Subject: Wire-free robotic lawn mower with station and garage

Hello,

We sell garden machines under our own brand and have them made under contract. Owners of large, uneven lawns ask us for a robotic mower that needs no buried boundary wire. Please design one, with a charging station and a garage to shelter it. We plan for 60,000 sets a year. It is a premium product: our customers forgive a high price sooner than a breakdown, but it still has to earn its place in the shops.

The mower should stay within 800 x 620 x 340 mm to pass garden gates, and within 22 kg, because one adult has to carry it. It should cut at least 210 mm wide, at any height from 25 to 60 mm, set from a phone. We want at least 0.7 m/s and slopes of 45%. The cutter turns at 2,400 rpm. The machine runs on 21.6 V, like our other cordless tools, and mows for 3.3 hours on a charge at an average of 62 W.

It lives outdoors and will be hosed down, so the mower must reach IP66. It must meet EN 50636-2-107. It has to notice an obstacle that it touches and stop when it is lifted, and the cutter must stand still within two seconds of a stop.

Station and garage together may cover 1.2 x 0.8 m of lawn and stand 550 mm high when shut. The owner sets them up without concrete, and must be able to reach the mower's controls while it is parked.

The maker is a plastics moulder with its own assembly line. Moving side cores cost it a lot of upkeep, so please keep them to a few tools. Its screwdrivers are set up for one main screw size.

Kind regards,
Product management, garden

## Design

**What the lawn asks for**

I budget 19 kg for the mower, or 186 N, with about two thirds on the drive axle. On a 45% slope (24.2°) it needs 186 × 0.41 = 76 N to climb and 0.12 × 186 × 0.91 = 20 N to roll. With a 122 mm wheel radius that is 97 × 0.122 / 2 = 5.9 N m a wheel. For bumps I take three times the static wheel load: 3 × 62 = 186 N.

**Design decisions**

1. **Two driven rear wheels, two castors ahead.** The mower turns on the spot by running its wheels at different speeds, so nothing has to steer. Four driven wheels would grip better, but the front pair would scrub the lawn sideways in every turn, and its motors alone weigh 2 × 1.6 = 3.2 kg.

2. **A motor in each wheel, without gears.** 0.8 m/s needs 63 rpm. A 3,000 rpm motor would need a reduction of about 48:1, with its noise, wear and extra seals. I choose an outer-rotor motor of 168 x 18 mm, rated at 8 N m; as driven here it gives a lasting 6.3, against the 5.9 needed. Its die-cast shell and cap run on two 6002 bearings. The fixed C45 axle is 15 mm thick with a 7 mm bore for the motor's leads. A bump bends it at the saddle's outer rib: 186 N × 64 mm / 316 mm³ = 38 MPa.

3. **One disc with six swinging blades.** A rigid bar passes every stone's blow to the motor shaft; a hinged blade folds back. Two smaller discs would need a second motor and seal, and would leave a strip of grass between them unless staggered. The tips run at a radius of 118.5 mm, so the cut is 237 mm wide. Each blade pulls outward with 0.00256 kg × 251² × 0.101 m = 16 N. The disc is glass-filled nylon, light so that it stops quickly. A shield that doesn't turn reaches 5 mm below the blades, closed at the sides and combed ahead and behind to let grass in.

4. **Only the cutter moves for cutting height.** Raising the body would mean lifting 19 kg and moving every axle. Here the motor sits in a cup on two guide rods, and an M10 x 1.5 screw moves it from 20 to 70 mm. The thread's lead angle is 3°, well under its friction angle, so it holds without power. For an allowance of 100 N it needs 100 × 4.5 mm × tan 16° = 0.13 N m; the gearmotor gives 0.35. The full stroke takes 50 / 2.25 = 22 s.

5. **One sealed box for the electronics.** A PC-ABS tub and lid hold the battery, the computer and most boards; the key board has a sealed housing of its own, and the outer covers carry no seal. The lid closes on a 4 mm sponge cord squeezed to 2.5 mm. A rubber bellows joins the moving cup to the tub. The castor stems end in closed turrets, so no water passes them.

6. **Satellite fixes plus cameras.** Satellites alone fail under trees and beside walls; cameras alone lack fixed marks on plain grass. The antenna lies under the top panel on a 100 x 112 mm steel plate, and three cameras look ahead and to both sides.

7. **Touch, lift and stop.** The bumper floats on guides, gives 15 mm, swings 1.6° each way, and moves a magnet under three sensors. A lifted castor falls 10 mm; when both fall, the drives stop. A lift by the rear handle leaves the castors down, so an inertial sensor reports the tilt. Tilt alone acts too late: within the 24.2° of a permitted slope, the drive wheels can rise 420 × 0.41 = 172 mm. The drive wheels have separate axles: each needs a lift sensor, and either one must stop the drives, so that a lift by one flank counts too. How the saddles can carry them has to be worked out. The stop button has two sensors and two latches: one brakes the motors, the other cuts their power two seconds later. On a slope the wheels' boards stay powered to hold the mower still.

8. **A drive-in station and a tipping roof.** The castors run in between two ramps while the drive wheels climb them. Stiff shoes in the nose press two spring leaves down by 4.5 mm, which takes up uneven ground. A fixed roof would cover the controls, so this one tips up through 100° on two steel hinges and is held shut by two latches. Plate and garage are pegged to the lawn separately.

**Power and leads**

- The 21.6 V, 10 Ah pack sits low between the drive wheels, behind a hatch in the floor.
- Three like motor boards drive wheels and cutter.
- The cutter's leads hang in a bow that follows the stroke.
- The top's two leads plug into sockets on the lid, with loops that let it be lifted off.

**How the pieces are made**

- **Covers, tub, lid, station and garage:** injection moulded, with drafted walls. ASA where sun and looks matter, PP for bumper, plates and roof, PC-ABS for the sealed box and the top panel. Side cores are kept to the upper shell, display tower, station tower and bellows.
- **Hub shells, caps, stator carriers, saddles and heat spreader:** die-cast aluminium. Bearing and motor seats are turned afterwards.
- **Castor forks, clamps, hinges, blades and contacts:** stamped, each from one thickness of sheet.
- **Lead screw, castor stems and blade screws:** cold-headed with rolled threads.
- **Axles and disc hub:** turned.
- **Bought:** motors, battery, bearings, cameras, antenna, computer and connectors.
- **Screws:** 3.9 x 13 mm thread-forming for most plastic joints.

**Order of assembly and service**

1. Build the wheels, castors, cutter, lid and top as units. The display's plug is sealed before its board goes into the tower.
2. Fit castors, saddles and wheels to the tub.
3. Clamp the bellows, lower in the cutter, add the bridge, then slide on both gears and clip them.
4. Fit shield and disc hub from below, then the boards.
5. Close the lid and leak-test the box, with a test plate over the hatch's opening.
6. Add fenders, rear panel, nose cover, top and bumper.
7. Fit the disc, battery and hatch from below.

Blades, disc and battery come off from below without opening the lid.

**Check against the brief**

- **Size:** met, 698 x 550 x 300 mm of 800 x 620 x 340.
- **Mass:** not shown: 19 kg is a budget, and the slope allows 20.2 of the 22 kg; add up the pieces and weigh the first machine with its wheel brakes and lift sensors.
- **Cut:** met, 237 mm wide for 210, 20 to 70 mm high for 25 to 60, moved by motor; the phone reaches it through the receiver's radio.
- **Speed:** met at nominal voltage, 0.8 m/s for 0.7.
- **45% slope:** standing there without power is not met until each wheel has its brake; torque and grip on wet grass are to be tested. At 19 kg a wheel needs 5.9 of its lasting 6.3 N m, and the 0.12 for rolling is a guess. With the wheel brakes and the axles' sensors the mower may weigh at most 19 × 6.3 / 5.92 = 20.2 kg.
- **3.3 hours:** 216 Wh / 62 W = 3.5 h, but 2.8 h with a pack aged to 80%, which needs more cells or the buyer's answer on ageing; the average draw is to be tested, with the wheel brakes' share in it.
- **21.6 V:** met.
- **2,400 rpm:** met at nominal voltage, where the motor reaches about 2,700. At rated torque it falls short below 2,400 / 3,000 × 24 = 19.2 V, and a nearly flat pack gives about 18: the motor needs a faster winding, and the wheel motors' has to be checked too.
- **Lift sensing and EN 50636-2-107:** not met until each drive axle has its sensor, then to be tested.
- **Touch sensing, IP66 and the two-second stop:** to be tested, IP66 above all at the display board. Behind, touch is not met: the rear panel needs a sensor. If the braking latch fails, the other acts too late and must cut the cutter sooner.
- **No boundary wire:** to be tested, above all near trees and walls. The reference antenna that the receiver needs is still to be chosen, like the station's mains adapter.
- **Station and garage:** met, 1,020 x 696 mm of 1,200 x 800 and about 470 mm high of 550, pegged down, with the controls free under the open roof.
- **Few side cores, one main screw:** met, four tools and 129 of 196 thread-forming screws; the maker must confirm the size.
- **60,000 a year:** press and assembly hours to be worked out.
- **Cost:** not costed; the buyer must be asked for a target.
- **Few breakdowns:** not shown; the life of motors, bellows and moving leads is open.

**What I trade away**

- The bumper's springs take up about 30 N × 15 mm = 0.45 J, but the mower carries ½ × 19 × 0.8² = 6.1 J at full speed. The cameras must slow it near obstacles.
- The blades stay 156 mm inside each flank, which keeps feet away but leaves a strip along walls.
- The wheels have no mechanical brake. Without power a relay shorts their windings, so the mower creeps on a slope instead of standing. Each wheel needs a spring-applied brake that holds at least 20.2 × 9.81 × 0.41 × 0.122 / 2 = 5.0 N m; released, the two together may draw only 216 / 3.3 − 62 = 3.45 W. How to release them on so little, and their room and mass, have to be worked out.
- The open roof needs about 1.1 m of height.
- The display board sits outside the sealed box, behind a bonded window but open below. Spray from a hose could reach a bare board and its plug, so the board is to be coated, with its socket masked, and the plug then sealed in with silicone; the lead parts at the lid instead. The hose test must show whether that is enough; if not, the board needs a closed housing.

The model still lacks the wheel brakes, the drive axles' lift sensors, a rear touch sensor, the cutter motor's faster winding and sooner cut-off, and the display board's coating and seal.

design.py (build123d, millimetres) builds the pieces and their assembly, and ends with product, the parts list, where each made piece names the folder of its shop programs. Its other words: bodies: what moves as one, the first standing still; joins: how the copies of a body hold; joints: a tree, each at 0 in the pose drawn; stops: copies that meet at the end of a range; couples: gears, screws, belts and cables; rolls: how it runs on the floor; springs: their two ends; cables: drawn only; order: each copy with the way it comes from, and how far; show: about six seconds of the product at work; along: threaded on before the wire is fixed; slings: cloth or cord fast to two bodies; yearly: how many are made in a year; spec: the ratings, loads, sizes and flows of such a product; drives: what moves each axis. Part 1 of 5:

FILE: design.py
"""Wire-free robotic lawn mower at its charging station and garage. x forward, y left, z up, from the ground under the rear axle."""
import math
from functools import cache

from build123d import *


# ---- Mouldings and their screws
WALL, DRAFT = 3.0, 1.5
COVE, ROOT = WALL / 2, WALL / 4                       # the radius in a corner of two walls, and at a rib's root
SHUT = 4                                              # the lean of a hidden edge along which the mould's halves shut
BOSS, PILOT, CLEAR, GRIP = 8.4, 3.1, 4.4, 12          # 3.9 thread-forming screws
SMALL_BOSS, SMALL_PILOT, SMALL_CLEAR = 6.2, 2.3, 3.3  # 2.9 thread-forming screws
SEAM = 0.6
MOULDED_FIT, TURNED_FIT = 0.08, 0.01                  # interference of a bearing in its seat
PCB = 1.6

# ---- Upper shell: stations from nose to tail, each the crease, the top edge, the flare under the crease and the depth of the inner lip
STATIONS = [
    ((555, 0, 194), (526, 0, 214), 1.5, 12),
    ((550, 58, 194), (521, 48, 214), 1.5, 12),
    ((532, 116, 195), (507, 96, 217), 1.5, 12),
    ((496, 163, 197), (474, 137, 228), 1.5, 15),
    ((451, 198, 200), (428, 165, 244), 1.5, 21),
    ((396, 220, 205), (381, 173, 252), 1.5, 22),
    ((328, 226, 216), (322, 176, 260), 1.5, 22),
    ((250, 226, 232), (248, 178, 269), 2, 22),
    ((170, 220, 248), (170, 177, 278), 3.5, 22),
    ((100, 198, 255), (107, 167, 285), 4, 24),
    ((31, 169, 257), (48, 148, 290), 4, 28),
    ((-19, 130, 257), (5, 120, 289), 4, 36),
    ((-39, 72, 257), (-14, 68, 285), 4, 40),
    ((-45, 0, 257), (-19, 0, 284), 4, 40)]
FLARE_H, HANDLE_Z, ARCH_R, SHELL_WALL = 28, 234, 132, 3.8
HANDLE_POST, HANDLE_TURN, HANDLE_LUG = (3.5, 96, 247), 18, (14.4, 9.4, 16)  # x, y, seat of the screws at the handle's ends; the lug's turn, width, room for the head and height
NOSE_SEAM, NOSE_Z = ((440, 112), (520, 178)), 141
PORT_Y, PORT_Z = 58, 158                              # the charging port in the nose
BAY = [(160, 183, 4), (267, 185, 4), (267, 219, 4), (160, 211, 4)]  # the expansion bay's cover
PANEL_TAIL = [(25, 116), (14, 64), (12, 0)]
PANEL_SCREWS = [(75, 138, 264), (140, 155, 260), (365, 155, 233.5), (412, 150, 227)]  # x, y, face
PANEL_TAB, TAB_BEVEL = 14, 0.6                         # the shell's tabs for these screws, bevelled behind toward the lip's foot
BAR_X, BAR_W, BAR_H, VISOR_X, VISOR_Z = 447, 4.3, 6, 432, 213
VISOR_SCREW = (470, 100, 216)

# ---- Controls
STOP, STOP_SIZE, STOP_TOP, STOP_TRAVEL = (190, 16), (38, 68), 286, 4
DISH, DISH_Z = (132, 262, -34, 76), 275
KEY_X, KEY_PITCH, KEY_SIZE = 233, 24, 14
POD, POD_TOP, POD_LOW, POD_T = (132, 252, -27, 59), 262, 246, 2   # the sealed housing under stop button and keys
POD_SCREWS = [(x, STOP[1] + s * 49) for x in (163, 240) for s in (-1, 1)]
KEY_BOARD, KEY_BOARD_Z, KEY_LEAD = (136, 248, -22, 54), 258.5, (147, 16)
KEY_PLUG = (KEY_LEAD[0] + 18, KEY_LEAD[1])             # a side-entry JST PH socket that faces the grommet
KEY_SCREWS, KEY_PROPS = [(x, STOP[1] + s * 32) for x in (142, 216) for s in (-1, 1)], [(STOP[0] + s * 18, STOP[1]) for s in (-1, 1)]
KEY_WELL, SKIN_T, SKIN_SQUEEZE = (18, 66), 1.2, 0.25
WELL_T, WELL_GROOVE, SKIN_RIB, SKIN_RIB_MID = 3.4, (1.1, 3.4), (1.4, 1.4, 0.8), -1.5  # groove: width, depth; rib: width, height, lead-in
STOP_SPRING_Y, STOP_HALL_Y = 21, 1.8
STOP_MAGNET_Z = POD_TOP + STOP_TRAVEL + 0.2
TOWER = (170, 342, -233, -40)                         # display tower: x from, to, y from, to
TOWER_IN, SHOULDER_Z = 200, 270                       # where the shell ends under it
DISPLAY = Plane(origin=(256, -136, 283), x_dir=(1, 0, -0.14), z_dir=(0.14, -0.058, 1))
RING, RING_W, RING_T = (152, 170), 5, 2.4             # light guide round the display window
DISPLAY_SCREWS, DISPLAY_BOARD_Z = [(x, y) for x in (-52, 52) for y in (-62, 62)], -7.2
WINDOW_GATE = 70                                      # under the window's rim, over a hole in the light guide
TOWER_SCREWS = [(178.5, -90, 272), (178.5, -150, 268), (333.5, -90, 250), (333.5, -150, 246)]

# ---- Bumper
BUMPER = [(573, 0), (568, 62), (549, 124), (514, 176), (466, 218), (408, 246), (335, 256), (250, 257), (170, 257), (90, 250), (30, 170), (10, 0)]
BUMPER_X, BUMPER_Z, BUMPER_TOP, BUMPER_RISE, BUMPER_LIP, BUMPER_GAP = 143, 65, 136, 0.03, 30, 2.5
SCOOP_Y, SCOOP_Z = 160, 128
GROOVE_X, GROOVE_PITCH, GROOVES = 172, 32, 6
BUMPER_POSTS = [(165, 182, 135.5), (410, 192, 143)]   # x, y, top of the sliding tab
STROKE, SWAY, TAB_T, TAB_PLAY = 15, 1.6, 3, 0.4       # the bumper gives back by STROKE and swings aside by SWAY degrees
GUIDE_D, GUIDE_SEAT, GUIDE_FLOAT, CARRIER_D, BUMPER_SPRING = 12, 7, 1.5, 40, 42
BUMP_MAGNET = (484, 0, 103)                           # 2 under the floor, so that it can't leave its pocket
BUFFER, BUFFER_Z = ((521.1, 62), (516.3, 82)), 116    # the bars on the tub that end the stroke

# ---- Rear
REAR_X, REAR_DEPTH, REAR_Y, REAR_Z, COMB_Z = -125, 30, 203, 72, 93
COMB_PITCH, COMB_SLOTS, COMB_W = 28, 13, 11
BADGE, BADGE_SCREW = (120, 32, 159), 38               # width, height, centre
BADGE_AT = Plane((REAR_X + 9, 0, BADGE[2] + 1), (0, -1, 0), (-1, 0, 0))
REAR_TABS = [(-73, 100, 166), (-45, 135, 139)]        # x, y, top face
FENDER = [(-122, 250, 188), (-55, 258, 194), (10, 261, 204), (55, 259, 211), (84, 254, 215)]  # x, top, inner edge of the top
FENDER_Y = 265
RAIN_Z, RAIN_TOP, RAIN_PIN, RAIN_WELL = 214, 229, (-78, 6), (20, 32, 1.5)  # the electrodes and their well

# ---- Chassis
TUB = [(-60, -165, 30), (420, -165, 50), (500, -85, 40), (500, 85, 40), (420, 165, 50), (-60, 165, 30)]
RIM_Z, FLANGE, FLOOR_Z, BAY_Z, SHELF_Z, BAY_X, BAY_Y, SHELF_X = 182.5, 6.6, 108, 70, 140, 90, 92, 60
SEAL_W, SEAL_H, GROOVE_W, GROOVE_H = 4.6, 4, 5.2, 2.5
LID_Z, DECK_Z, DOME_Z, HUMP_Z = RIM_Z + WALL, 210, 236, 252
LID_SCREWS = [(-73, 70), (-10, 178), (90, 178), (215, 178), (355, 178), (478, 125), (513, 45)]
LID_BEAD = [(502, 79.5, 8), (447, 134.5, 0.9), (445.5, 133, 0.9), (500, 78.5, 6)]  # the outline of the rib that stiffens the lid over the seal at the nose
SHELL_POSTS = [(135, 188, 252), (385, 192, 214)]      # x, y, top
BAY_POSTS = [(185, 199, 242), (245, 200, 234)]
FENDER_POSTS = [(-44, 188, 232), (22, 190, 226)]
NOSE_POST, RAIN_POST = (516, 112, LID_Z + 4), (-80, 30, RAIN_Z)
HATCH, HATCH_SCREWS = (-33, 63, -78, 78), [(x, y) for x in (-48, 77) for y in (-55, 55)]
BATTERY, BATTERY_AT, BATTERY_LUG = (86, 126, 70), (15, 0, 70), (69, 80)  # the lug: y, underside
HATCH_Z, HATCH_RIM = BAY_Z - 1.8, 18                  # the rim keeps the hatch flat on its gasket between the screws
MAIN_Z, MAIN_SCREWS, MAIN_PROPS = 152, [(x, y) for x in (-42, 42) for y in (-103, 103)], [(-46, 0), (76, 30), (76, -30)]
DRIVER_AT, RECEIVER_AT, DRIVER_SIZE, DRIVER_HOLES, DRIVER_Z = [(138, 108), (138, -118), (232, -124)], (232, 122), (84, 66), (76, 58), 122
BUMP_BOARD, BUMP_HOLES = (478, 0), 42
SPREADER, SPREADER_HOLE, SPREADER_SCREWS = (422, 0), 56, (27, 27)
COMPUTER, COMPUTER_HOLES, COMPUTER_Z = (62, 84), (52, 74), 122
CONTACT = (513, 25, 153)
ANTENNA, ANTENNA_Z, ANTENNA_SCREWS = (85, 0), 226, (38, 46)
WHEEL_LEAD, LEAD_HOLE = (0, 106), 16
TOP_LEADS = {"front": (418, 0), "left": (325, 128), "right": (288, -128), "ranger": (418, -50), "charge": (418, 50), "antenna": (15, 70)}
SOCKETS, SOCKET_THREAD = {"keys": (128, 115), "display": (128, -115)}, 16
VENT = (60, -120)
LID_RIBS = [((x, -159), (x, 159)) for x in (-25, 90)] + [((-54, y), (388, y)) for y in (-146, 146)] + [((-54, 0), (148, 0))]
HANDLE_RIBS = [((-54, s * HANDLE_POST[1] + d), (90, s * HANDLE_POST[1] + d)) for s in (1, -1) for d in (-8.5, 8.5)]
WALL_RIBS = (120, 250, 285, 320)
CAMERAS = [((526, 0, 222.5), 0), ((325, 219.5, 190), 90), ((288, -229, 207), -90)]  # face of the housing, and the way it looks; the front one has no hood
CAMERA_W, CAMERA_H, CAMERA_WING, CAMERA_LUG, FRONT_WING = 68, 30, (-24, 42, -4.5), 18, -36
RANGER = (488, -66, 214)

# ---- Drive wheels; z runs outward along the axle from the mower's middle
WHEEL_R, TREAD_R, RIM_R, TREAD_IN, TREAD_OUT, LUGS = 122, 113, 107, 209, 267, 18
COVER_R, COVER_Z, SPOKES = 103.5, 275, 5
POCKET = [(46, 27), (88, 69), (88, 90), (34, 75)]     # radius and angle of a cover pocket's corners
WEB_Z, RIM_PCD, COVER_PCD, COVER_TURN = 252, 60, 190, 48
AXLE_D, AXLE_END, AXLE_BORE, AXLE_FLAT, SEAT_D = 15, 120, 7, 6.3, 19
BEARING_IN, BEARING_OUT, BEARING_D, BEARING_W = 210, 245, 32, 9      # 6002
STATOR_D, STATOR_BORE, STACK_Z, STACK, ROTOR_D = 155, 115, 224, 18, 168
CAP_Z, CAP_PCD, CAP_SCREWS = 214, 182, 10
SADDLE, SADDLE_BOLTS = (120, 176), [(x, y) for x in (-20, 20) for y in (133, 153)]
CLAMP_T, CLAMP_Y = 5, (122.5, 163.5)

# ---- Cutter; z from the plane of the blades
DISC_X, CUT_HEIGHT, CUT_RANGE = 230, 60, (20, 70)
BLADES, BLADE_PCD, BLADE, BLADE_EYE = 6, 186, (35, 18, 0.6), 9.5
DISC_R, DISC_Z, HUB_Z, HUB_PCD, MOTOR_Z, MOTOR_PCD = 104, 16.5, 19.5, 36, 32, 40
SHIELD_R, SHIELD_Z, CUP_Z, ARM_Z, GUIDE_H = 130, 27, 29.5, 147, 42
SKIRT_Z, SKIRT_SLOT, SKIRT_PITCH, SKIRT_SLOTS = -5, (7, 12), 6, 17  # the guard's lower edge; its comb: width and top, degrees, slots ahead and behind
DRUM_R, DRUM_Z, DRUM_HOLE, RING_PCD, BELLOWS_T = 74, 150, 57, 128, 1.5
ROD, ROD_D, ROD_Z, ROD_FLOAT = (292, 70), 8, 125, 0.7  # the left rod guides; the right one floats in slots and stops the turning
LEAD_X, LEAD_D, LEAD_PITCH, NUT_PCD, NUT_L = 327, 10, 1.5, 26, 13
BRIDGE_Z, BRIDGE_LEG = 222, (352, 54)
GEAR_M, GEAR_TEETH, GEAR_Z, GEAR_W = 1.5, 24, 232, 7
LIFT_D, LIFT_L, LIFT_OFF, LIFT_RING, LIFT_SHAFT = 37, 55, 7, 31, 21  # gear motor
JOURNAL_Z = 119
GEARMOTOR_X = LEAD_X + GEAR_M * GEAR_TEETH
HOME = (305, 36)

# ---- Castors
CASTOR, CASTOR_R, CASTOR_W, TRAIL = (445, 105), 45, 34, 25
FORK_T, FORK_Z, SPACER, DROP = 3, 104, 9, 10          # a castor that loses the ground falls by DROP
SLEEVE_D, SLEEVE_Z, SLEEVE_TOP, SLEEVE_SCREW, SLEEVE_TURN, TURRET_TOP = 16.4, 109, 143, 15.5, 45, 163.5

# ---- Charging station and garage
PLATE_Z, PLATE_SEAM, PLATFORM_Z, PLINTH_Z, POST_X, COLUMN_X = 16, 732, 42, 45, 1040, 1025
PLATE = [(490, -145, 40), (270, -158, 30), (270, -306, 90), (800, -304, 420), (1024, -208, 40), (1062, -152, 15), (1185, -138, 30)]  # the castors run in between the two ramps
CASTOR_SLOPE = (490, 545, 128, 5)                     # from, to, half width, height of its lip
BASIN = [(400, -266, 5), (790, -264, 330), (990, -172, 45)]
PLATE_HOLES = [(423, 272), (669, 231), (762, 229)]
PLATE_SLOTS, SLOT_L = [(663, 158), (650, 194), (804, 162), (790, 196), (899, 163), (888, 196)], 70
PLATE_EARS, EAR_Z = [(748, 100), (748, 178)], 6.5
POST_Y, POST_DEPTH, POST_TOP, TONGUE_Z, TONGUE_L, TONGUE_T = 110, 50, 300, 155, 58, 4.8
POST_SCREWS, POST_TAB = [(y, z) for y in (-82, 82) for z in (70, 270)], (POST_X + POST_DEPTH + 12, 70, PLATFORM_Z + 0.6)
POST_TAB_T, POST_FOOT = 2.2, (POST_X + 6.2, 45)
STATION_BOARD, STATION_HOLES, STATION_AT = (84, 60), (76, 52), (POST_X + 14, 0, 215)
LEAF_Z, LEAF_LEAD, LEAF_T, LEAF_W = 172, 165.5, 0.6, 14  # the contacts' screw and lead
PLINTH = [(1290, -118, 150), (1190, -292, 130), (1022, -300, 8), (1022, -348, 14), (895, -348, 14), (895, -282, 8), (1036, -216, 30), (1070, -160, 12), (1192, -146, 30)]
PLINTH_HOLES = [(936, 318), (992, 315), (1191, 221), (1230, 158)]
COLUMN = [(45, [(1232, 0), (1225, 70), (1198, 138), (1148, 200), (1090, 243), (1020, 251)]),
          (165, [(1201, 0), (1195, 66), (1173, 129), (1131, 190), (1080, 229), (1018, 236)]),
          (270, [(1173, 0), (1168, 62), (1150, 121), (1114, 179), (1069, 214), (1015, 221)]),
          (325, [(1154, 0), (1150, 58), (1134, 111), (1102, 166), (1061, 201), (1012, 208)]),
          (354, [(1131, 0), (1127, 54), (1113, 100), (1087, 146), (1051, 174), (1010, 182)])]
COLUMN_FLARE, CORD_NOTCH = [(0, 7), (4, 3.6), (11, 1.2), (26, -0.4)], (-40, 12)  # height and width of the foot's blend
COLUMN_CAP = [(1104, 0), (1102, 44), (1094, 80), (1072, 98), (1042, 103), (1005, 104)]
CAP_SLOPE = 0.17
CAP = Plane(origin=(COLUMN_X, 0, 381), x_dir=(1, 0, -CAP_SLOPE), z_dir=(CAP_SLOPE, 0, 1))
COLUMN_SCREWS = [(1117, 220), (1215, 83)]
ROOF = [((290, 0, 419), (432, 0, 456)), ((291, 115, 419), (436, 85, 456)), ((304, 222, 419), (450, 160, 455)), ((367, 285, 415), (500, 200, 450)),
        ((518, 291, 397), (600, 207, 435)), ((690, 275, 366), (730, 204, 415)), ((830, 252, 340), (850, 199, 394)), ((935, 231, 333), (950, 193, 373)),
        ((1030, 213, 303), (1035, 186, 351)), ((1130, 150, 280), (1090, 120, 335)), ((1160, 0, 275), (1110, 0, 330))]  # lower edge and inner edge of the frame
ROOF_X, ROOF_Y = (400, 525, 650, 790, 920, 1050), (0, 45, 88, 128, 170, 220)
ROOF_Z = [(454, 454, 454, 455, 456, 459), (463, 463, 461, 454, 449, 446), (466, 465, 461, 441, 430, 427),
          (449, 448, 443, 419, 406, 404), (415, 414, 409, 390, 380, 378), (374, 373, 370, 358, 350, 345)]
ROOF_SCREWS, ROOF_SEAM = [(455, 80, 437.5), (610, 188, 415), (800, 183, 384.6), (940, 175, 356.8)], 700
ROOF_END, LATCH, LATCH_TURN, LATCH_SWING, LATCH_HOOK = COLUMN_X - 2.5, (975, 204, 332), 15, 12, (60.3, 66.5, 9)  # the hook: from, to, half width
HINGE, HINGE_T, HINGE_BEND, HINGE_ROW, ROOF_OPEN = (1036, 60, 368), 2, 1.6, 20, 100  # the roof tips up past its balance
HINGE_STOP, BRACKET_SEAT, ARM_SEAT = (44, -55), 345, HINGE[2] + HINGE_T + HINGE_BEND  # the stop screw's radius and angle
ARM_SCREWS, BRACKET_SCREWS = (950, 986, 1000), (1057, 1070, 1111)
ROOF_RELIEF = [(1019, 125), (1019, 85)]               # lets the panel's edge pass the column's shoulders
ROOF_RIB, ROOF_WEBS = [(560, 458), (880, ARM_SEAT), (1010, ARM_SEAT)], (907, *ARM_SCREWS)
COLUMN_RIB = [(1030, 338), (1100, 322), (1150, 270), (1190, 190)]
HANDLE_AT, HANDLE_SCREW = (62, 0), (1086, 28, 363)


# ---- Drawing aids
def tan(degrees):
    return math.tan(math.radians(degrees))


def polar(r, degrees):
    return r * math.cos(math.radians(degrees)), r * math.sin(math.radians(degrees))


def circle_of(pcd, count, first=0):
    return [polar(pcd / 2, first + 360 * k / count) for k in range(count)]


def both(sites):
    """Each site on the left, and its mirror on the right."""
    return [(s[0], side * s[1], *s[2:]) for s in sites for side in (1, -1)]


def mirrored(half):
    return list(half) + [(c[0], -c[1], *c[2:]) for c in reversed(half)]


def paired(half):
    """An outline seen from behind or ahead, from its one side."""
    return list(half) + [(-c[0], *c[1:]) for c in reversed(half)]


def rect(x0, x1, y0, y1, r=0):
    return [(x0, y0, r), (x1, y0, r), (x1, y1, r), (x0, y1, r)]


def centred(x, y, length, width, r=0):
    return rect(x - length / 2, x + length / 2, y - width / 2, y + width / 2, r)


def strip(a, b, width, r=0):
    """A bar from a to b that stands r past both."""
    way = (Vector(*b[:2]) - Vector(*a[:2])).normalized()
    side = Vector(-way.Y, way.X) * width / 2
    ends = Vector(*a[:2]) - way * r, Vector(*b[:2]) + way * r
    return [(p.X, p.Y, r) for p in (ends[0] - side, ends[1] - side, ends[1] + side, ends[0] + side)]


def outline(corners, z=0, inset=0):
    """A closed wire through corners (x, y, radius), its sides moved inward by inset."""
    if sum(a[0] * b[1] - b[0] * a[1] for a, b in zip(corners, corners[1:] + corners[:1])) < 0:
        corners = corners[::-1]
    points, bends = [Vector(c[0], c[1], z) for c in corners], []
    for k, p in enumerate(points):
        u, v = (p - points[k - 1]).normalized(), (points[(k + 1) % len(points)] - p).normalized()
        turn = math.atan2(u.cross(v).Z, u.dot(v))
        inward = Vector(-u.Y - v.Y, u.X + v.X).normalized()
        p, r = p + inward * (inset / math.cos(turn / 2)), corners[k][2] if len(corners[k]) > 2 else 0
        r = r and max(r - inset * math.copysign(1, turn), 0.3)
        lead = r * math.tan(abs(turn) / 2)
        bends.append((p - u * lead, p + inward * math.copysign(r / math.cos(turn / 2) - r, turn), p + v * lead, r))
    edges = []
    for k, (a, mid, b, r) in enumerate(bends):
        edges += [Edge.make_three_point_arc(a, mid, b)] if r else []
        edges.append(Edge.make_line(b, bends[(k + 1) % len(bends)][0]))
    return Wire(edges)


def taper(corners, z0, z1, inset=0, draft=DRAFT, on=Plane.XY):
    """The outline raised from z0 to z1, narrowing by the draft."""
    first = on * outline(corners, z0, inset)
    if not draft:
        return Solid.extrude(Face(first), on.z_dir * (z1 - z0))
    return Solid.make_loft([first, on * outline(corners, z1, inset + abs(z1 - z0) * tan(draft))], ruled=True)


def block(x0, x1, y0, y1, z0, z1):
    return Solid.make_box(x1 - x0, y1 - y0, z1 - z0, Plane((x0, y0, z0)))


def pin(x, y, z0, z1, d, draft=0.6, on=Plane.XY):
    """A round of diameter d at z0 that narrows toward z1; a negative draft widens it."""
    base = Plane(on.from_local_coords((x, y, z0)), on.x_dir, on.z_dir * math.copysign(1, z1 - z0))
    if not draft:
        return Solid.make_cylinder(d / 2, abs(z1 - z0), base)
    return Solid.make_cone(d / 2, d / 2 - abs(z1 - z0) * tan(draft), abs(z1 - z0), base)


def boss(x, y, face, root, d=BOSS, on=Plane.XY):
    return pin(x, y, face, root, d, -0.8, on)


def drilled(x, y, z0, z1, d, on=Plane.XY):
    return pin(x, y, z0, z1, d, 0, on)


def pilot(x, y, face, room):
    """A screw's pilot hole, cored from its boss's face right up to the wall that closes the room."""
    return common(pin(x, y, face, face + 50, PILOT, 0.5), room)


def turned(profile):
    """The profile (radius, z, corner radius) revolved about z."""
    return Solid.revolve(Face(SIDE * outline(profile)), 360, Axis.Z)


def rounded(solid, r, way=(0, 0, 1)):
    """The solid with the rim of the face that looks that way rounded."""
    return solid.fillet(r, max(solid.faces(), key=lambda f: f.normal_at().dot(Vector(way))).edges())


def corners_in(part, inside=True):
    """The sharp edges that lie in a corner, or else those that stand out."""
    sides = {}
    for face in part.faces():
        for edge in face.edges():
            sides.setdefault(edge, []).append((face.normal_at(edge @ 0.5), edge % 0.5))
    bends = {edge: pair[0][0].cross(pair[-1][0]).dot(pair[0][1]) for edge, pair in sides.items()}
    return ShapeList(edge for edge, bend in bends.items() if (-bend if inside else bend) > 0.5)


def on_level(edges, z):
    return edges.filter_by(lambda e: all(abs((e @ t).Z - z) < 0.01 for t in (0, 0.5)))


def about(shape, count, first=0):
    return [shape.rotate(Axis.Z, first + 360 * k / count) for k in range(count)]


def cut(*tools):
    add(list(tools), mode=Mode.SUBTRACT)


def keep(tool):
    add(tool, mode=Mode.INTERSECT)


def common(a, b):
    return Compound(a.intersect(b).solids())


def less(body, *tools):
    return Compound(body.cut(*tools).solids())


def moved(points, inset=0, rise=0, z=None):
    """Half a ring, from end to end, moved inward and up; inset and rise are one number or one for each point."""
    out, way = [], math.copysign(1, points[0][0] - points[-1][0])
    for k, p in enumerate(points):
        if 0 < k < len(points) - 1:
            inward = Vector(points[k - 1][1] - points[k + 1][1], points[k + 1][0] - points[k - 1][0]).normalized() * way
        else:
            inward = Vector(way if k else -way, 0)
        d, dz = (v[k] if isinstance(v, list) else v for v in (inset, rise))
        out.append((p[0] + inward.X * d, p[1] + inward.Y * d, (p[2] if z is None else z) + dz))
    return out


def levelled(points, z, draft=DRAFT, inset=0):
    """Half a ring carried along its draft to the level z."""
    return moved(points, [inset + (z - p[2]) * tan(draft) for p in points], z=z)


def ring(points):
    """The smooth closed curve through half a ring and its mirror, as its left and right edge."""
    return [Edge.make_spline([(x, s * y, z) for x, y, z in points], [(0, s * points[1][1], 0), (0, -s * points[-2][1], 0)],
                             parameters=list(range(len(points))), scale=False) for s in (1, -1)]


def skin(rings, hollow=False):
    """A solid ruled from ring to ring: capped at both ends, or led back to the first ring as a hollow band."""
    curves = [ring(r) for r in rings]
    faces = [Face.make_surface_from_curves(p, q) for a, b in zip(curves, curves[1:] + curves[:hollow]) for p, q in zip(a, b)]
    return Solid(Shell(faces + ([] if hollow else [Face(Wire(curves[0])), Face(Wire(curves[-1]))]))).fix()


def vault(height, u, v, depth, on=Plane.XY):
    """The solid under a paraboloid, over the spans u and v."""
    mid = lambda a, m, b: 2 * m - (a + b) / 2
    us, vs = (u[0], sum(u) / 2, u[1]), (v[0], sum(v) / 2, v[1])
    rows = [[height(a, b) for b in vs] for a in us]
    rows = [[r[0], mid(*r), r[2]] for r in rows]
    rows[1] = [mid(*c) for c in zip(*rows)]
    poles = [[on.from_local_coords((a, b, h)) for b, h in zip(vs, row)] for a, row in zip(us, rows)]
    return Solid.extrude(Face.make_bezier_surface(poles), on.z_dir * -depth)


SIDE = Plane((0, 0, 0), (1, 0, 0), (0, -1, 0))        # x and z as seen from the right; its normal is -y
BACK = Plane((0, 0, 0), (0, -1, 0), (-1, 0, 0))       # -y and z as seen from behind; its normal is -x
AHEAD = Plane.YZ                                      # y and z; its normal is +x


# ---- Covers
CREASE, TOP = [s[0] for s in STATIONS], [s[1] for s in STATIONS]
KNEE = moved(CREASE, [-s[2] for s in STATIONS], -FLARE_H)
HEM = levelled(KNEE, 120, 2.5)


def crown(x, y):
    return 301 - 0.085 * x - 0.00007 * x * x - 0.00022 * y * y


def bumper_top(x):
    return BUMPER_TOP + BUMPER_RISE * (x - BUMPER_X)


@cache
def under_crown(drop=0):
    return vault(lambda x, y: crown(x, y) - drop, (-40, 560), (-245, 245), 200)


@cache
def shell_band():
    """Skirt, shoulder and inner lip, all the way round."""
    deep = [s[3] for s in STATIONS]
    foot = lambda inset: moved(TOP, [inset + d * tan(0.8) for d in deep], [-d for d in deep])
    return skin([HEM, KNEE, CREASE, TOP, moved(TOP, 2.4, 0.3), foot(2.4), foot(0.4), moved(TOP, -0.5, -5.2),
                 moved(CREASE, SHELL_WALL, -1.6), moved(KNEE, SHELL_WALL), moved(HEM, SHELL_WALL)], hollow=True)


@cache
def shell_body(inset):
    """All that the shell encloses, to that depth under its surface."""
    top = moved(TOP, inset, -inset / 2)
    return skin([moved(HEM, inset, -5), moved(CREASE, inset, -inset / 2), top, levelled(top, 330)])


def nose_zone(inset, draft=0):
    (x0, y0), (x1, y1) = NOSE_SEAM
    return taper(mirrored([(x0, y0), (x1, y1), (600, y1)]), 130, 300, inset, draft)


def camera_opening(number):
    """The opening in front of a side camera, along y."""
    (x, y, z), _ = CAMERAS[number]
    return taper(centred(x, z, CAMERA_W - 2, CAMERA_H + 2, 3), -y - math.copysign(40, y), -y + math.copysign(6, y), -3, 4, SIDE)


def flank_seam():
    """The groove that carries the bay cover's front edge on down the flank."""
    x, y, _ = BAY[2]
    return less(taper(rect(x - 0.6, x + 0.6, 120, 250), -y + 2, -y - 60, 0, -1, SIDE), shell_body(0.5))


def handle_lug(side):
    """A screw's seat between two cheeks at the foot of the handle's lip, open ahead so that it drains, and the web that backs it inside the handle."""
    (x, y, z), (width, room, high) = HANDLE_POST, HANDLE_LUG
    place = Location((x, side * y, z), (0, 0, -side * HANDLE_TURN))
    plan = rect(-20, 6, -width / 2, width / 2, 2)
    bevel = taper(centred(0, side * 20, 60, 40 - room), 0, WALL, draft=45)  # up to the lip's foot, which rises outward
    seat = less(taper(plan, 0, WALL, draft=0), bevel, drilled(0, 0, 0, WALL, CLEAR))
    cheeks = less(taper(plan, WALL, high, draft=1), taper(centred(0, 0, 60, room), WALL, high + 1, draft=-1))
    web = taper(rect(-45, -7, -0.9, 0.9), 2 * WALL, 45, draft=-0.5)
    return [common(place * seat, lip_room()), common(place * cheeks, lip_room()), less(common(place * web, shell_body(1.5)), lip_room())]


def make_upper_shell(window=True):
    arch = math.sqrt(ARCH_R ** 2 - (HANDLE_Z - WHEEL_R) ** 2)
    low = bumper_top(ARCH_R) + BUMPER_GAP
    with BuildPart() as part:
        add(shell_band())
        add(handle_lug(1) + handle_lug(-1))
        add([common(boss(x, y, z, 300), shell_body(1.5)) for x, y, z in both(SHELL_POSTS)])
        for x, y, z in both(PANEL_SCREWS):
            bevel = taper(rect(x - 20, x - PANEL_TAB / 2 + TAB_BEVEL, -250, 250), z - WALL, z, draft=45)
            add(common(less(taper(strip((x, y), (x, y * 1.3), PANEL_TAB, 6), z - WALL, z, draft=0), bevel), lip_room()))
        with BuildSketch(SIDE):
            with BuildLine():
                Polyline((ARCH_R - 1, low), (600, bumper_top(600) + BUMPER_GAP), (600, 100), (-100, 100), (-100, HANDLE_Z), (arch, HANDLE_Z))
                RadiusArc((arch, HANDLE_Z), (ARCH_R - 1, low), ARCH_R)
            make_face()
        extrude(amount=300, both=True, mode=Mode.SUBTRACT)
        gap = taper([(TOWER[0] - 3.3, 100), (TOWER[1] + 3.3, 100), (TOWER[1] + 0.2, 300), (TOWER[0] - 0.2, 300)], 150, 260, draft=0, on=SIDE)
        cut(nose_zone(-SEAM / 2), taper(BAY, 225, 300, 0, -1), common(gap, taper(rect(100, 400, -300, -TOWER_IN), SHOULDER_Z, 100, draft=-SHUT)))
        cut(*[pilot(x, y, z, shell_body(SHELL_WALL - 0.3)) for x, y, z in both(SHELL_POSTS)], *[drilled(x, y, z - 5, z + 1, CLEAR) for x, y, z in both(PANEL_SCREWS)])
        if window:
            cut(camera_opening(1), flank_seam())
    return part.part


@cache
def lip_room():
    """The opening in the shell, out to the middle of its lip."""
    middle = moved(TOP, 1.2)
    return skin([moved(middle, z=190), moved(middle, z=330)])


def make_nose_cover():
    x, y, z = NOSE_POST
    with BuildPart() as part:
        add(shell_band())
        keep(nose_zone(0, 0.55))
        fillet(corners_in(part), COVE)
        cut(block(400, 600, -200, 200, 100, NOSE_Z), *[taper(rect(400, 600, s * (SCOOP_Y - 12), s * 200), NOSE_Z - 1, bumper_top(520) + BUMPER_GAP) for s in (1, -1)])
        cut(taper(paired([(PORT_Y + 14, NOSE_Z - 2), (PORT_Y, PORT_Z, 6)]), 535, 600, draft=0, on=AHEAD))
        add([common(boss(x, s * y, z, 260), shell_body(1.5)) for s in (1, -1)])
        cut(*[pilot(x, s * y, z, shell_body(SHELL_WALL - 0.3)) for s in (1, -1)])
    return part.part


def make_bay_cover():
    with BuildPart() as part:
        add(shell_band())
        keep(taper(BAY, 225, 300, SEAM, -1))
        add([common(boss(x, y, z, 300), shell_body(1.5)) for x, y, z in BAY_POSTS])
        cut(*[pilot(x, y, z, shell_body(SHELL_WALL - 0.3)) for x, y, z in BAY_POSTS])
    return part.part


@cache
def panel_plan(inset=0, draft=0.8):
    """The top panel's outline as a drafted prism."""
    edge = moved(TOP, 3.6)[:11] + [(x, y, 0) for x, y in PANEL_TAIL]
    edge = [(x, y, crown(x, y)) for x, y, _ in edge]
    return skin([levelled(edge, z, draft, inset) for z in (195, 320)])


def dish(inset, drop):
    return rounded(taper(rect(*DISH, 22), DISH_Z - drop, DISH_Z + 22, inset, -38), COVE + drop, (0, 0, -1))


def make_top_panel():
    (sx, sy), floor = STOP, DISH_Z - WALL
    bosses, button = both(PANEL_SCREWS + [VISOR_SCREW]), centred(sx, sy, *STOP_SIZE, 8)
    with BuildPart() as room:
        add(under_crown(WALL))
        cut(dish(-1.2, WALL))
        fillet(max(room.faces(), key=lambda f: len(f.wires())).inner_wires()[0].edges(), COVE)
        cut(less(taper(rect(-40, 42, -200, 200), 256, 320, draft=-2 * SHUT), panel_plan(WALL)))
        fillet(corners_in(room, False).filter_by_position(Axis.X, 0, 40).filter_by_position(Axis.Z, 280, 300), COVE)
        cut(*[boss(x, y, z, 320) for x, y, z in both(PANEL_SCREWS)], *[boss(x, y, z - WALL, 320, BOSS + 6.5) for x, y, z in TOWER_SCREWS])
        fillet([edge for wire in max(room.faces(), key=lambda f: len(f.wires())).inner_wires() if wire.length < 100 for edge in wire.edges()], ROOT)
        cut(*[boss(x, y, z, 320) for x, y, z in both([VISOR_SCREW])])
        cut(*[boss(x, y, POD_TOP, 320, SMALL_BOSS) for x, y in POD_SCREWS])
    with BuildPart() as part:
        add(common(panel_plan(), under_crown()))
        cut(room.part)
        cut(dish(0, 0), less(block(BAR_X - 0.3, 600, -200, 200, 200, 300), panel_plan(BAR_W + 0.15)))
        cut(taper(button, floor - 1, DISH_Z + 15, -0.35, 0), taper(button, floor - 1, floor + 0.6, -1.8, 45), taper(rect(196, 316, -160, -62, 10), 240, 300, draft=0),
            *[taper(centred(KEY_X, sy + k * KEY_PITCH, KEY_SIZE, KEY_SIZE, 3), floor - 1, DISH_Z + 15, -0.4, 0) for k in (-1, 0, 1)])
        cut(*[pin(x, y, z, crown(x, y) - 2.6, PILOT, 0.5) for x, y, z in bosses], *[pin(x, y, POD_TOP, POD_TOP + 9.5, SMALL_PILOT) for x, y in POD_SCREWS],
            *[rounded(boss(x, y, z, 320, BOSS + 1.2), ROOT, (0, 0, -1)) for x, y, z in TOWER_SCREWS])
        cut(*[drilled(x, y, z - 5, z + 1, CLEAR) for x, y, z in TOWER_SCREWS])
    return part.part


def make_light_bar():
    with BuildPart() as part:
        add(common(less(panel_plan(), panel_plan(BAR_W)), taper(rect(BAR_X, 600, -200, 200), 246, 200, draft=SHUT)))
        keep(under_crown(0.3))
        cut(under_crown(BAR_H))
    return part.part


def make_visor():
    x, y, z = VISOR_SCREW
    with BuildPart() as part:
        add(common(less(panel_plan(0.8), panel_plan(3, -0.8)), block(VISOR_X, 600, -200, 200, VISOR_Z, 300)))
        keep(under_crown(BAR_H + 0.1))
        add([common(taper(strip((x, s * y), (x + 40, s * (y + 18)), 14, 6), z - WALL, z, draft=0), panel_plan(2)) for s in (1, -1)])
        cut(*[drilled(x, s * y, z - 5, z + 1, CLEAR) for s in (1, -1)])
    return part.part


def make_stop_cap():
    """Its origin is the middle of its top."""
    size, low, shoulder = centred(0, 0, *STOP_SIZE, 8), POD_TOP + STOP_TRAVEL - STOP_TOP, DISH_Z - WALL - STOP_TOP
    with BuildPart() as part:
        add(taper(size, shoulder, 0, 0, 1))
        fillet(part.edges().group_by(Axis.Z)[-1], 2.5)
        add(taper(size, shoulder - 2, shoulder, -2, 0))
        add(taper(size, shoulder - 2, low, -0.2, 1))
        fillet(corners_in(part), ROOT)
        cut(rounded(taper(size, low, -2.4, 1.9, 1), 1.2))
        add([pin(0, s * STOP_SPRING_Y, -2, -9, 4, 1) for s in (1, -1)])
        seat = STOP_MAGNET_Z + 3 - STOP_TOP
        add(boss(0, 0, seat - 1.5, -2, 12.6))
        cut(drilled(0, 0, seat - 1.5, seat, 10.15), pin(0, 0, seat, -2.4, 9))
    return part.part


def make_keypad():
    """Three keys on one skin, whose rib seals between the walls of the groove round the key housing's well.
    Its origin lies under the middle key, on the face that meets the panel."""
    well, (width, high, lead_in) = centred(0, 0, *KEY_WELL, 2), SKIN_RIB
    with BuildPart() as part:
        add(taper(centred(0, 0, KEY_WELL[0] + 8, KEY_WELL[1] + 8, 6), -SKIN_T, 0, draft=0))
        for top, depth, draft in ((-SKIN_T, high, 0), (-SKIN_T - high, lead_in, 25)):
            add(less(*[taper(well, top, top - depth, SKIN_RIB_MID + s * width / 2, -s * draft) for s in (-1, 1)]))
        for y in (-KEY_PITCH, 0, KEY_PITCH):
            add(taper(centred(0, y, KEY_SIZE, KEY_SIZE, 3), 0, 6.5, 0, 3))
            cut(pin(0, y, -SKIN_T, 4, 10, 3))
            add(boss(0, y, KEY_BOARD_Z + 5.4 + WALL - DISH_Z, 4.5, 4))
    return part.part


def make_key_housing():
    """Its closed roof carries the stop button's springs and ends its stroke; the board reads the magnet through it."""
    plan, well, roof = rect(*POD, 6), centred(KEY_X, STOP[1], *KEY_WELL, 2), POD_TOP - 1.8
    rim, (width, depth) = DISH_Z - WALL - SKIN_T + SKIN_SQUEEZE, WELL_GROOVE
    with BuildPart() as part:
        add(rounded(taper(plan, POD_TOP, POD_LOW, -0.3, 1), POD_T))
        add(taper(well, roof, rim, -WELL_T, 1))
        fillet(corners_in(part), POD_T / 2)
        add([taper(strip((x, y), (x, STOP[1] + math.copysign(42, y)), 10, 4.6), POD_TOP - 2.5, POD_TOP, draft=0) for x, y in POD_SCREWS])
        cut(rounded(taper(plan, POD_LOW, roof, POD_T, 1), POD_T / 2), taper(well, roof, DISH_Z, 0, 1))
        fillet(on_level(corners_in(part, False), roof), 1.5 * POD_T)
        cut(less(*[taper(well, rim, rim - depth, SKIN_RIB_MID + s * width / 2, -s * 0.6) for s in (-1, 1)]))
        add([pin(x, y, roof + 0.5, KEY_BOARD_Z + 10.5, SMALL_BOSS) for x, y in KEY_SCREWS] + [boss(x, y, KEY_BOARD_Z, roof + 0.5, 5.4) for x, y in KEY_SCREWS + KEY_PROPS])
        add([pin(STOP[0], STOP[1] + s * STOP_SPRING_Y, POD_TOP - 0.5, POD_TOP + 3, 4, 1) for s in (1, -1)])
        cut(*[pin(x, y, KEY_BOARD_Z, KEY_BOARD_Z + 8.8, SMALL_PILOT) for x, y in KEY_SCREWS], *[drilled(x, y, POD_TOP - 3, POD_TOP, SMALL_CLEAR) for x, y in POD_SCREWS])
    return part.part


def make_key_cover():
    """Welded under the key housing; its two posts pass a blow on the stop button to the lid's prop."""
    plan = rect(*POD, 6)
    with BuildPart() as part:
        add(taper(plan, POD_LOW - POD_T, POD_LOW, draft=0))
        add(less(taper(plan, POD_LOW, POD_LOW + 2, POD_T + 0.2, 3), taper(plan, POD_LOW, POD_LOW + 2, POD_T + 1.6, -3)))
        add([boss(x, y, KEY_BOARD_Z - PCB - 0.1, POD_LOW, 3) for x, y in KEY_PROPS] + [taper(strip(*KEY_PROPS, 1.6), POD_LOW, POD_LOW + 8, draft=1)])
        add(drilled(*KEY_LEAD, POD_LOW, POD_LOW + WALL - POD_T, LEAD_HOLE + 6))
        cut(drilled(*KEY_LEAD, POD_LOW - POD_T, POD_LOW + 2, LEAD_HOLE))
    return part.part


def below_display(drop):
    return Solid.make_box(600, 600, 300, DISPLAY.offset(-drop - 300)).translate(DISPLAY.x_dir * -300 + DISPLAY.y_dir * -300)


def ring_corners():
    x, y = RING[0] / 2, RING[1] / 2
    return [(-x, -y, 7), (x, -y, 7), (x, y, 24), (-x, y, 24)]


def tower_opening():
    """The right camera's opening, and the shallow panel that runs down from it."""
    (x, y, z), _ = CAMERAS[2]
    face = Plane((0, TOWER[2] - 2.4, 120), (1, 0, 0), (0, -1, tan(0.9)))
    return camera_opening(2).fuse(taper(rect(x - CAMERA_W / 2 - 2, x + CAMERA_W / 2 + 2, 34, z - 120, 3), -0.8, 36, draft=-4, on=face))


def make_display_tower(window=True):
    x0, x1, y0, y1 = TOWER
    plan = [(x0, y0, 5), (x1, y0, 5), (x1, y1, 32), (x0, y1, 32)]
    with BuildPart() as room:
        add(rounded(common(taper(plan, 120, 320, 2.6 - 2.4, 0.9), below_display(4.4)).solid(), 1.3))
        cut(*[boss(x, y, z, 320, BOSS - 0.6) for x, y, z in TOWER_SCREWS])
    with BuildPart() as part:
        add(common(taper(plan, 120, 320, -2.4, 0.9), below_display(0)))
        chamfer(part.faces().sort_by(Axis.Z)[-1].edges(), 1.5)
        cut(common(common(shell_body(-0.7), under_crown(-0.7)), taper(rect(100, 400, -TOWER_IN - 0.7, 0), 320, 100, (320 - SHOULDER_Z) * tan(SHUT), -SHUT)),
            taper([(100, 100), (400, 100), (400, bumper_top(400) + BUMPER_GAP), (100, bumper_top(100) + BUMPER_GAP)], 0, 300, draft=0, on=SIDE))
        add([common(boss(x, y, z, 320, BOSS - 0.6), below_display(3.4)) for x, y, z in TOWER_SCREWS])
        cut(room.part)
        cut(rounded(taper(ring_corners(), 2, -RING_T, -0.7, 10, DISPLAY), 1, -DISPLAY.z_dir), taper(ring_corners(), 0, -7, RING_W - 1.4, 10, DISPLAY))
        cut(*[pilot(x, y, z, below_display(4)) for x, y, z in TOWER_SCREWS])
        if window:
            cut(tower_opening())
    return part.part


def make_light_guide():
    """The blue ring round the display; it carries the window above and the board below."""
    with BuildPart() as part:
        add(rounded(taper(ring_corners(), 0, -RING_T, 0, 10), ROOT, (0, 0, -1)))
        add(taper(ring_corners(), -RING_T, -4.2, RING_W - 0.5, 10))
        add(taper(ring_corners(), -2, -4.2, RING_W, 10))
        cut(taper(ring_corners(), 0, -2, RING_W, 2), taper(centred(0, 0, 128, 104, 6), -5, 0, draft=0))
        add([boss(x, y, DISPLAY_BOARD_Z, -3, 5.4) for x, y in DISPLAY_SCREWS])
        cut(*[pin(x, y, DISPLAY_BOARD_Z, -2, 1.75) for x, y in DISPLAY_SCREWS], drilled(0, WINDOW_GATE, -5, -1, 7))
    return part.part


def make_display_window():
    with BuildPart() as part:
        add(taper(ring_corners(), 0, -2, RING_W + 0.25, 2))
    return part.part


def bumper_body(inset, drop):
    foot = [(x, y, BUMPER_Z) for x, y in BUMPER]
    level = lambda ring, under: [(x, y, bumper_top(x) - under - drop) for x, y, _ in ring]
    return skin([moved(foot, inset, -drop), level(moved(foot, inset + 1.8), 9), level(moved(foot, 21 + inset / 3), 0)])


def bumper_scoop(wider, drop):
    """The dip in the nose, through which the station's tongue enters."""
    foot = [(x, y, 0) for x, y in BUMPER]
    slope = skin([moved(foot, -8, z=SCOOP_Z - 15 - drop), moved(foot, 15, z=SCOOP_Z - drop)])
    return less(taper(rect(470, 620, -SCOOP_Y, SCOOP_Y), SCOOP_Z - 14.5 - drop, 160, 4 - wider, -8), slope)


def bumper_grooves(deeper):
    sides = []
    for k in range(GROOVES):
        x = GROOVE_X + k * GROOVE_PITCH
        notch = [(x - 5, 260), (x + 5, 251.5), (x + 17, 251.5), (x + 20, 260)]
        sides += [taper([(a, s * b) for a, b in notch], BUMPER_Z - 5, 150, -deeper, -DRAFT) for s in (1, -1)]
    return sides


SPRING_PEG = (BUMPER_SPRING - STROKE - 1) / 2  # the pegs in a spring meet just after the stroke

def make_bumper():
    foot, (mx, my, mz) = [(x, y, BUMPER_Z) for x, y in BUMPER], BUMP_MAGNET
    with BuildPart() as room:
        add(bumper_body(WALL, WALL))
        keep(taper(rect(BUMPER_X + WALL, 700, -400, 400), BUMPER_Z - 5, 170))
        cut(bumper_scoop(WALL, WALL), *bumper_grooves(WALL))
    with BuildPart() as part:
        add(bumper_body(0, 0))
        keep(taper(rect(BUMPER_X, 700, -400, 400), BUMPER_Z - 5, 170))
        cut(bumper_scoop(0, 0), *bumper_grooves(0))
        cut(room.part)
        cut(skin([moved(foot, BUMPER_LIP + (SCOOP_Z + 0.5 - z) * tan(SHUT), z=z) for z in (50, 170)]))
        for s, free in ((1, 0.3), (-1, GUIDE_FLOAT)):
            # the rear tabs run in slots: the left one locates, the right one floats
            x, y, z = BUMPER_POSTS[0]
            y, seat = s * y, x + GUIDE_SEAT + BUMPER_SPRING
            add(taper(rect(x - 14, seat + 8, y - s * 12, s * 231), z - TAB_T, z, draft=0))
            cut(taper(rect(x - GUIDE_D / 2, seat, y - GUIDE_D / 2 - free, y + GUIDE_D / 2 + free), z - 5, z + 1, draft=0))
            add(taper(mirrored([(seat + 1, -3.6), (seat - SPRING_PEG + 3, -3.6), (seat - SPRING_PEG, -2)]), z - TAB_T, z, draft=0).translate((0, y, 0)))
            # the front tabs lie on the carriers, and their windows end the swing
            x, y, z = BUMPER_POSTS[1]
            y, aside = s * y, GUIDE_D / 2 + (x - BUMPER_POSTS[0][0] + STROKE / 2) * math.sin(math.radians(SWAY)) + 0.08
            add(taper([(x - 20, y - s * 19), (x + 36, y - s * 19), (x + 36, s * 201), (x - 20, s * 225)], z - TAB_T, z, draft=0))
            cut(taper(rect(x - GUIDE_D - 1, x + GUIDE_D / 2 + STROKE + 3, y - aside, y + aside, 5.5), z - 5, z + 1, draft=0))
        arm = [(mx - 10, mz - WALL), (524, mz - WALL), (530, SCOOP_Z - 3.5), (546, SCOOP_Z - 3.5), (546, SCOOP_Z - 0.5), (527.5, SCOOP_Z - 0.5), (521.5, mz), (mx - 10, mz)]
        add(taper(arm, -12, 12, draft=0, on=SIDE))
        add(pin(mx, my, mz - 1, mz + 3, 14.5, 1))
        cut(drilled(mx, my, mz, mz + 4, 9.84))
    return part.part


def make_bumper_guide():
    """Round, so that the bumper can swing on it. Its origin is the middle of the face that meets the post."""
    high, tip = TAB_T + 2 * TAB_PLAY, GUIDE_SEAT + SPRING_PEG
    with BuildPart() as part:
        add([drilled(0, 0, -high, 0, GUIDE_D), taper(rect(0, GUIDE_SEAT, -5.4, 5.4), -high, 0, draft=0)])
        add(taper(rect(-12, GUIDE_SEAT, -12, 12, 3), -high, -high - 2.5))
        add(taper(mirrored([(GUIDE_SEAT - 1, -3.6), (tip - 3, -3.6), (tip, -2)]), -high + TAB_PLAY, 0, draft=0))
        cut(pin(0, 0, -high - 2.5, -WALL, 8.2), pin(0, 0, -WALL, 0, CLEAR))
    return part.part


def make_bumper_carrier():
    """A wide collar on which a front tab slides every way. Its origin is the middle of the face that meets the post."""
    high = TAB_T + 2 * TAB_PLAY
    with BuildPart() as part:
        add(turned([(CLEAR / 2, 0), (GUIDE_D / 2, 0), (GUIDE_D / 2, -high), (CARRIER_D / 2 - 1, -high), (CARRIER_D / 2, -high - 1), (CARRIER_D / 2, -high - 2.8), (4.15, -high - 2.8), (4.1, -WALL), (CLEAR / 2, -WALL)]))
    return part.part


@cache
def ahead_of_rear(depth):
    """All that lies ahead of the rear panel's face, or of a surface that much further in."""
    return vault(lambda y, z: -REAR_X - depth - 0.00088 * y * y - 0.0012 * (z - 175) ** 2, (-230, 230), (40, 260), 150, BACK)


def rear_pockets(wider):
    plan = [(116, 136, 9), (215, 108, 3), (215, 196, 3), (118, 180, 9)]
    return [less(taper([(s * y, z, r) for y, z, r in plan], 130, 60, -3 - wider, 9, BACK), ahead_of_rear(24 + wider)) for s in (1, -1)]


def badge_recess(wider):
    w, h, z = BADGE
    return [taper([(-w / 2, z - h / 2 - 6, 11), (w / 2, z - h / 2 - 6, 11), (w / 2, z + h / 2, 11), (-w / 2, z + h / 2, 11)], -REAR_X - 9 - wider, -REAR_X + 3, -wider, -22, BACK)]


def wedge(x, top, thick, root, tip):
    """A leaf that narrows from root to tip along x, for draft; at x it is that thick under top."""
    lean = lambda u: (u - x) / (tip - root) * abs(tip - root) * -tan(0.55)
    return taper([(root, top + lean(root)), (tip, top + lean(tip)), (tip, top - thick - lean(tip)), (root, top - thick - lean(root))], -300, 300, draft=0, on=SIDE)


def tab(x, y, top, root, thick=WALL):
    """A forked tab for a screw, drawn along +x from its root."""
    fork = [(root, y - 9), (x + 7, y - 8), (x + 7, y - 2.4), (x - 2.4, y - 2.2), (x - 2.4, y + 2.2), (x + 7, y + 2.4), (x + 7, y + 8), (root, y + 9)]
    return common(taper(fork, top - 5, top + 2, draft=0), wedge(x, top, thick, root - 1, x + 8))


def make_rear_panel():
    plan = paired([(REAR_Y, 40), (REAR_Y, 232), (148, 222.2), (88, 210.6)])
    with BuildPart() as room:
        add(common(taper(plan, 50, 140, WALL, 0.8, BACK), ahead_of_rear(WALL)))
        cut(*rear_pockets(WALL), *badge_recess(WALL))
    with BuildPart() as part:
        add(common(taper(plan, 50, 140, 0, 0.8, BACK), ahead_of_rear(0)))
        cut(*rear_pockets(0), *badge_recess(0))
        cut(room.part)
        cut(ahead_of_rear(REAR_DEPTH))
        cut(taper(paired([(220, 20), (220, COMB_Z), (188, COMB_Z), (180, REAR_Z)]), 40, 140, 3, -SHUT, BACK))
        cut(*[taper(centred((k - COMB_SLOTS // 2) * COMB_PITCH, COMB_Z - 20, COMB_W, 40, 2), 60, 140, draft=0, on=BACK) for k in range(COMB_SLOTS)])
        add([common(tab(x, y, z, REAR_X), ahead_of_rear(depth)) for (x, y, z), depth in zip(both(REAR_TABS), (1.5, 1.5, 25.5, 25.5))])
        add([boss(s * BADGE_SCREW, 0, -9, -2, 12, BADGE_AT) for s in (1, -1)])
        cut(*[boss(s * BADGE_SCREW, 0, -6, 1, 7, BADGE_AT) for s in (1, -1)], *[drilled(s * BADGE_SCREW, 0, -9, -6, SMALL_CLEAR, BADGE_AT) for s in (1, -1)])
    return part.part


def make_badge():
    """Its origin is the middle of its back."""
    with BuildPart() as part:
        add(taper(centred(0, 0, BADGE[0] - 3, BADGE[1] - 2, 10), 0, 3, draft=3))
        chamfer(part.edges().group_by(Axis.Z)[-1], 0.8)
        add([boss(s * BADGE_SCREW, 0, -6, 1, SMALL_BOSS) for s in (1, -1)])
        cut(*[pin(s * BADGE_SCREW, 0, -6, 1.2, SMALL_PILOT) for s in (1, -1)])
    return part.part


def fender_body(inset):
    sections = []
    for x, z, y in FENDER:
        corners = [(70, 190), (FENDER_Y + 3, 190), (FENDER_Y, z, 9), (y, z + 1, 12), (y - 26, 233.5, 20), (148, 230, 30), (70, 214)]
        corners[4] = (y - 26, 231 if x > 0 else 234, 12)
        corners[5] = (148, 229 if x < -100 else 224, 30)
        sections.append(AHEAD * outline(corners, x, inset))
    return Solid.make_loft(sections)


def make_left_fender():
    plan = [(-116, 89, 2), (-20, 89, 8), (35, 180, 20), (62, 203, 10), (79, 207, 8), (79, 280), (-114, 280), (-102, 190, 60), (-106, 148, 60)]
    with BuildPart() as room:
        add(fender_body(2.8))
        cut(*[boss(x, y, z, 280) for x, y, z in FENDER_POSTS], *[taper(rect(x - 0.8, x + 0.8, 160, 203), z, 280, draft=-0.5) for x, _, z in FENDER_POSTS])
    with BuildPart() as part:
        add(common(fender_body(0), taper(plan, 205, 280, draft=0.8)))
        cut(room.part)
        cut(Solid.make_loft([AHEAD * outline(rect(235, 300, 180, z - 10), x) for x, z, _ in FENDER]))
        cut(*[pilot(x, y, z, fender_body(2.6)) for x, y, z in FENDER_POSTS])
    return part.part


def make_right_fender():
    with BuildPart() as part:
        add(make_left_fender())
        mirror(about=Plane.XZ, mode=Mode.REPLACE)
    return part.part


RAIN_SEAT = RAIN_TOP - RAIN_WELL[2]


def make_rain_cover():
    """Rain gathers in the well behind the handle and bridges the two electrodes."""
    well = centred(RAIN_PIN[0], 0, *RAIN_WELL[:2], 8)
    plan, (x, y, z) = mirrored([(-102, 66, 16), (-55, 84, 20), (0, 84, 8)]), RAIN_POST
    with BuildPart() as part:
        add(taper(plan, RAIN_Z, RAIN_TOP, 0, 12))
        fillet(part.edges().group_by(Axis.Z)[-1], 3)
        cut(less(rounded(taper(plan, RAIN_Z, RAIN_TOP - 2.6, 2.6, 12), 1.3), taper(well, RAIN_SEAT - 2.4, RAIN_TOP, -1, -35)), taper(well, RAIN_SEAT, RAIN_TOP + 1, 0, -35))
        add([boss(x, s * y, z, RAIN_TOP - 1) for s in (1, -1)] + [boss(RAIN_PIN[0], s * RAIN_PIN[1], RAIN_SEAT - 5.5, RAIN_SEAT - 1, 7) for s in (1, -1)])
        cut(*[pin(x, s * y, z, z + GRIP, PILOT) for s in (1, -1)], *[drilled(RAIN_PIN[0], s * RAIN_PIN[1], RAIN_Z, RAIN_TOP, 3) for s in (1, -1)])
    return part.part


# ---- Drive wheel
WHEEL_MID = (TREAD_IN + TREAD_OUT) / 2
KEYS, LIP_Z = 6, 261


def lug(way):
    """One lug, from the tread's middle to its outer (1) or inner (-1) side."""
    def fin(z, tip, root):
        return Wire.make_polygon([(TREAD_R - 3, -root, z), (tip, -1.6 * root / 5, z), (tip, 1.6 * root / 5, z), (TREAD_R - 3, root, z)])
    span = (TREAD_OUT - TREAD_IN) / 2
    tip = math.sqrt(WHEEL_R ** 2 - 4)
    return Solid.make_loft([fin(WHEEL_MID, tip, 6.2), fin(WHEEL_MID + way * (span - 6), tip - 1, 4.6), fin(WHEEL_MID + way * (span - 0.8), TREAD_R + 1.5, 3.8)], ruled=True)


def make_tread():
    with BuildPart() as part:
        add(turned([(RIM_R + 0.5, TREAD_IN + COVE), (RIM_R + 0.4 + COVE, TREAD_IN), (TREAD_R - 1, TREAD_IN), (TREAD_R, WHEEL_MID), (TREAD_R - 0.5, TREAD_OUT - 1.5), (TREAD_R - 2, TREAD_OUT), (COVER_R + 0.6, TREAD_OUT),
                    (COVER_R + 0.4, LIP_Z + 2.5), (COVER_R - 4, LIP_Z + 2.5), (COVER_R - 4, LIP_Z), (RIM_R - 0.4, LIP_Z)]))
        add(about(lug(1), LUGS, 8) + about(lug(-1), LUGS, 8 + 180 / LUGS))
        add(about(taper(rect(RIM_R - 5, RIM_R + 1, -4, 4), LIP_Z + 1, LIP_Z - 5, draft=2), KEYS))
    return part.part


def make_rim():
    with BuildPart() as part:
        add(turned([(20, WEB_Z), (RIM_R - 3.4, WEB_Z, COVE), (RIM_R - 2.4, TREAD_IN - 3, COVE + 2.5), (RIM_R + 2.5, TREAD_IN - 3),
                    (RIM_R + 2.5, TREAD_IN), (RIM_R + 0.4, TREAD_IN, COVE), (RIM_R - 0.5, LIP_Z), (RIM_R - 3.2, LIP_Z), (RIM_R - 3.5, WEB_Z + WALL, COVE), (20, WEB_Z + WALL)]))
        add(about(taper(rect(ROTOR_D / 2 + 5.5, RIM_R - 1, -1.3, 1.3), WEB_Z + 1, TREAD_IN + 2, draft=0.55), 2 * CAP_SCREWS, COVER_TURN - 90 / CAP_SCREWS))
        fillet(on_level(corners_in(part), WEB_Z), ROOT)
        cut(*about(taper(rect(RIM_R - 8, RIM_R + 3, -4.2, 4.2), LIP_Z + 1, LIP_Z - 5.4, draft=2), KEYS))
        cut(*[drilled(x, y, WEB_Z - 1, WEB_Z + 4, 5.5) for x, y in circle_of(RIM_PCD, SPOKES)], *[drilled(x, y, WEB_Z - 1, WEB_Z + 4, CLEAR) for x, y in circle_of(COVER_PCD, SPOKES, COVER_TURN)])
    return part.part


def make_wheel_cover():
    pocket, floor, t = [(*polar(r, a), 4) for r, a in POCKET], 266, 2.2
    face = [(0, COVER_Z), (28, COVER_Z), (COVER_R - 2, TREAD_OUT + 0.8), (COVER_R - 0.2, TREAD_OUT - 0.6), (COVER_R, LIP_Z + 2.4), (0, LIP_Z + 2.4)]
    with BuildPart() as room:
        add(turned([(0, COVER_Z - t), (28, COVER_Z - t), (COVER_R - 2.6, TREAD_OUT - 1.4, t / 2), (COVER_R - 2.3, LIP_Z), (0, LIP_Z)]))
        cut(*about(rounded(taper(pocket, floor - t, COVER_Z + 1, -0.4, -20), t, (0, 0, -1)), SPOKES))
        fillet(corners_in(room, False).filter_by_position(Axis.Z, floor - t, COVER_Z), t / 2)
    with BuildPart() as part:
        add(turned(face))
        cut(*about(rounded(taper(pocket, floor, COVER_Z + 1, 1, -20), t / 2, (0, 0, -1)), SPOKES))
        cut(room.part)
        a, b = Vector(*polar(66, 101), 270.8), Vector(*polar(99, 134), 267.6)
        slope = Plane(a, b - a, (b - a).cross(Vector(0, 0, 1).cross(b - a)))
        cut(*about(taper(rect(0, (b - a).length, -0.6, 0.6), 0, 3, draft=-30, on=slope), SPOKES))
        add([boss(x, y, WEB_Z + WALL, TREAD_OUT + 0.3, BOSS - 0.6) for x, y in circle_of(COVER_PCD, SPOKES, COVER_TURN)])
        cut(*[pin(x, y, WEB_Z + WALL, WEB_Z + WALL + GRIP - 1, PILOT) for x, y in circle_of(COVER_PCD, SPOKES, COVER_TURN)])
    return part.part


# ---- Hub motor
CAP_TURN, SEAT_6002 = COVER_TURN - 180 / CAP_SCREWS, (BEARING_D - TURNED_FIT) / 2
CAP_HOLES, RIM_HOLES = circle_of(CAP_PCD, CAP_SCREWS, CAP_TURN), circle_of(RIM_PCD, SPOKES)
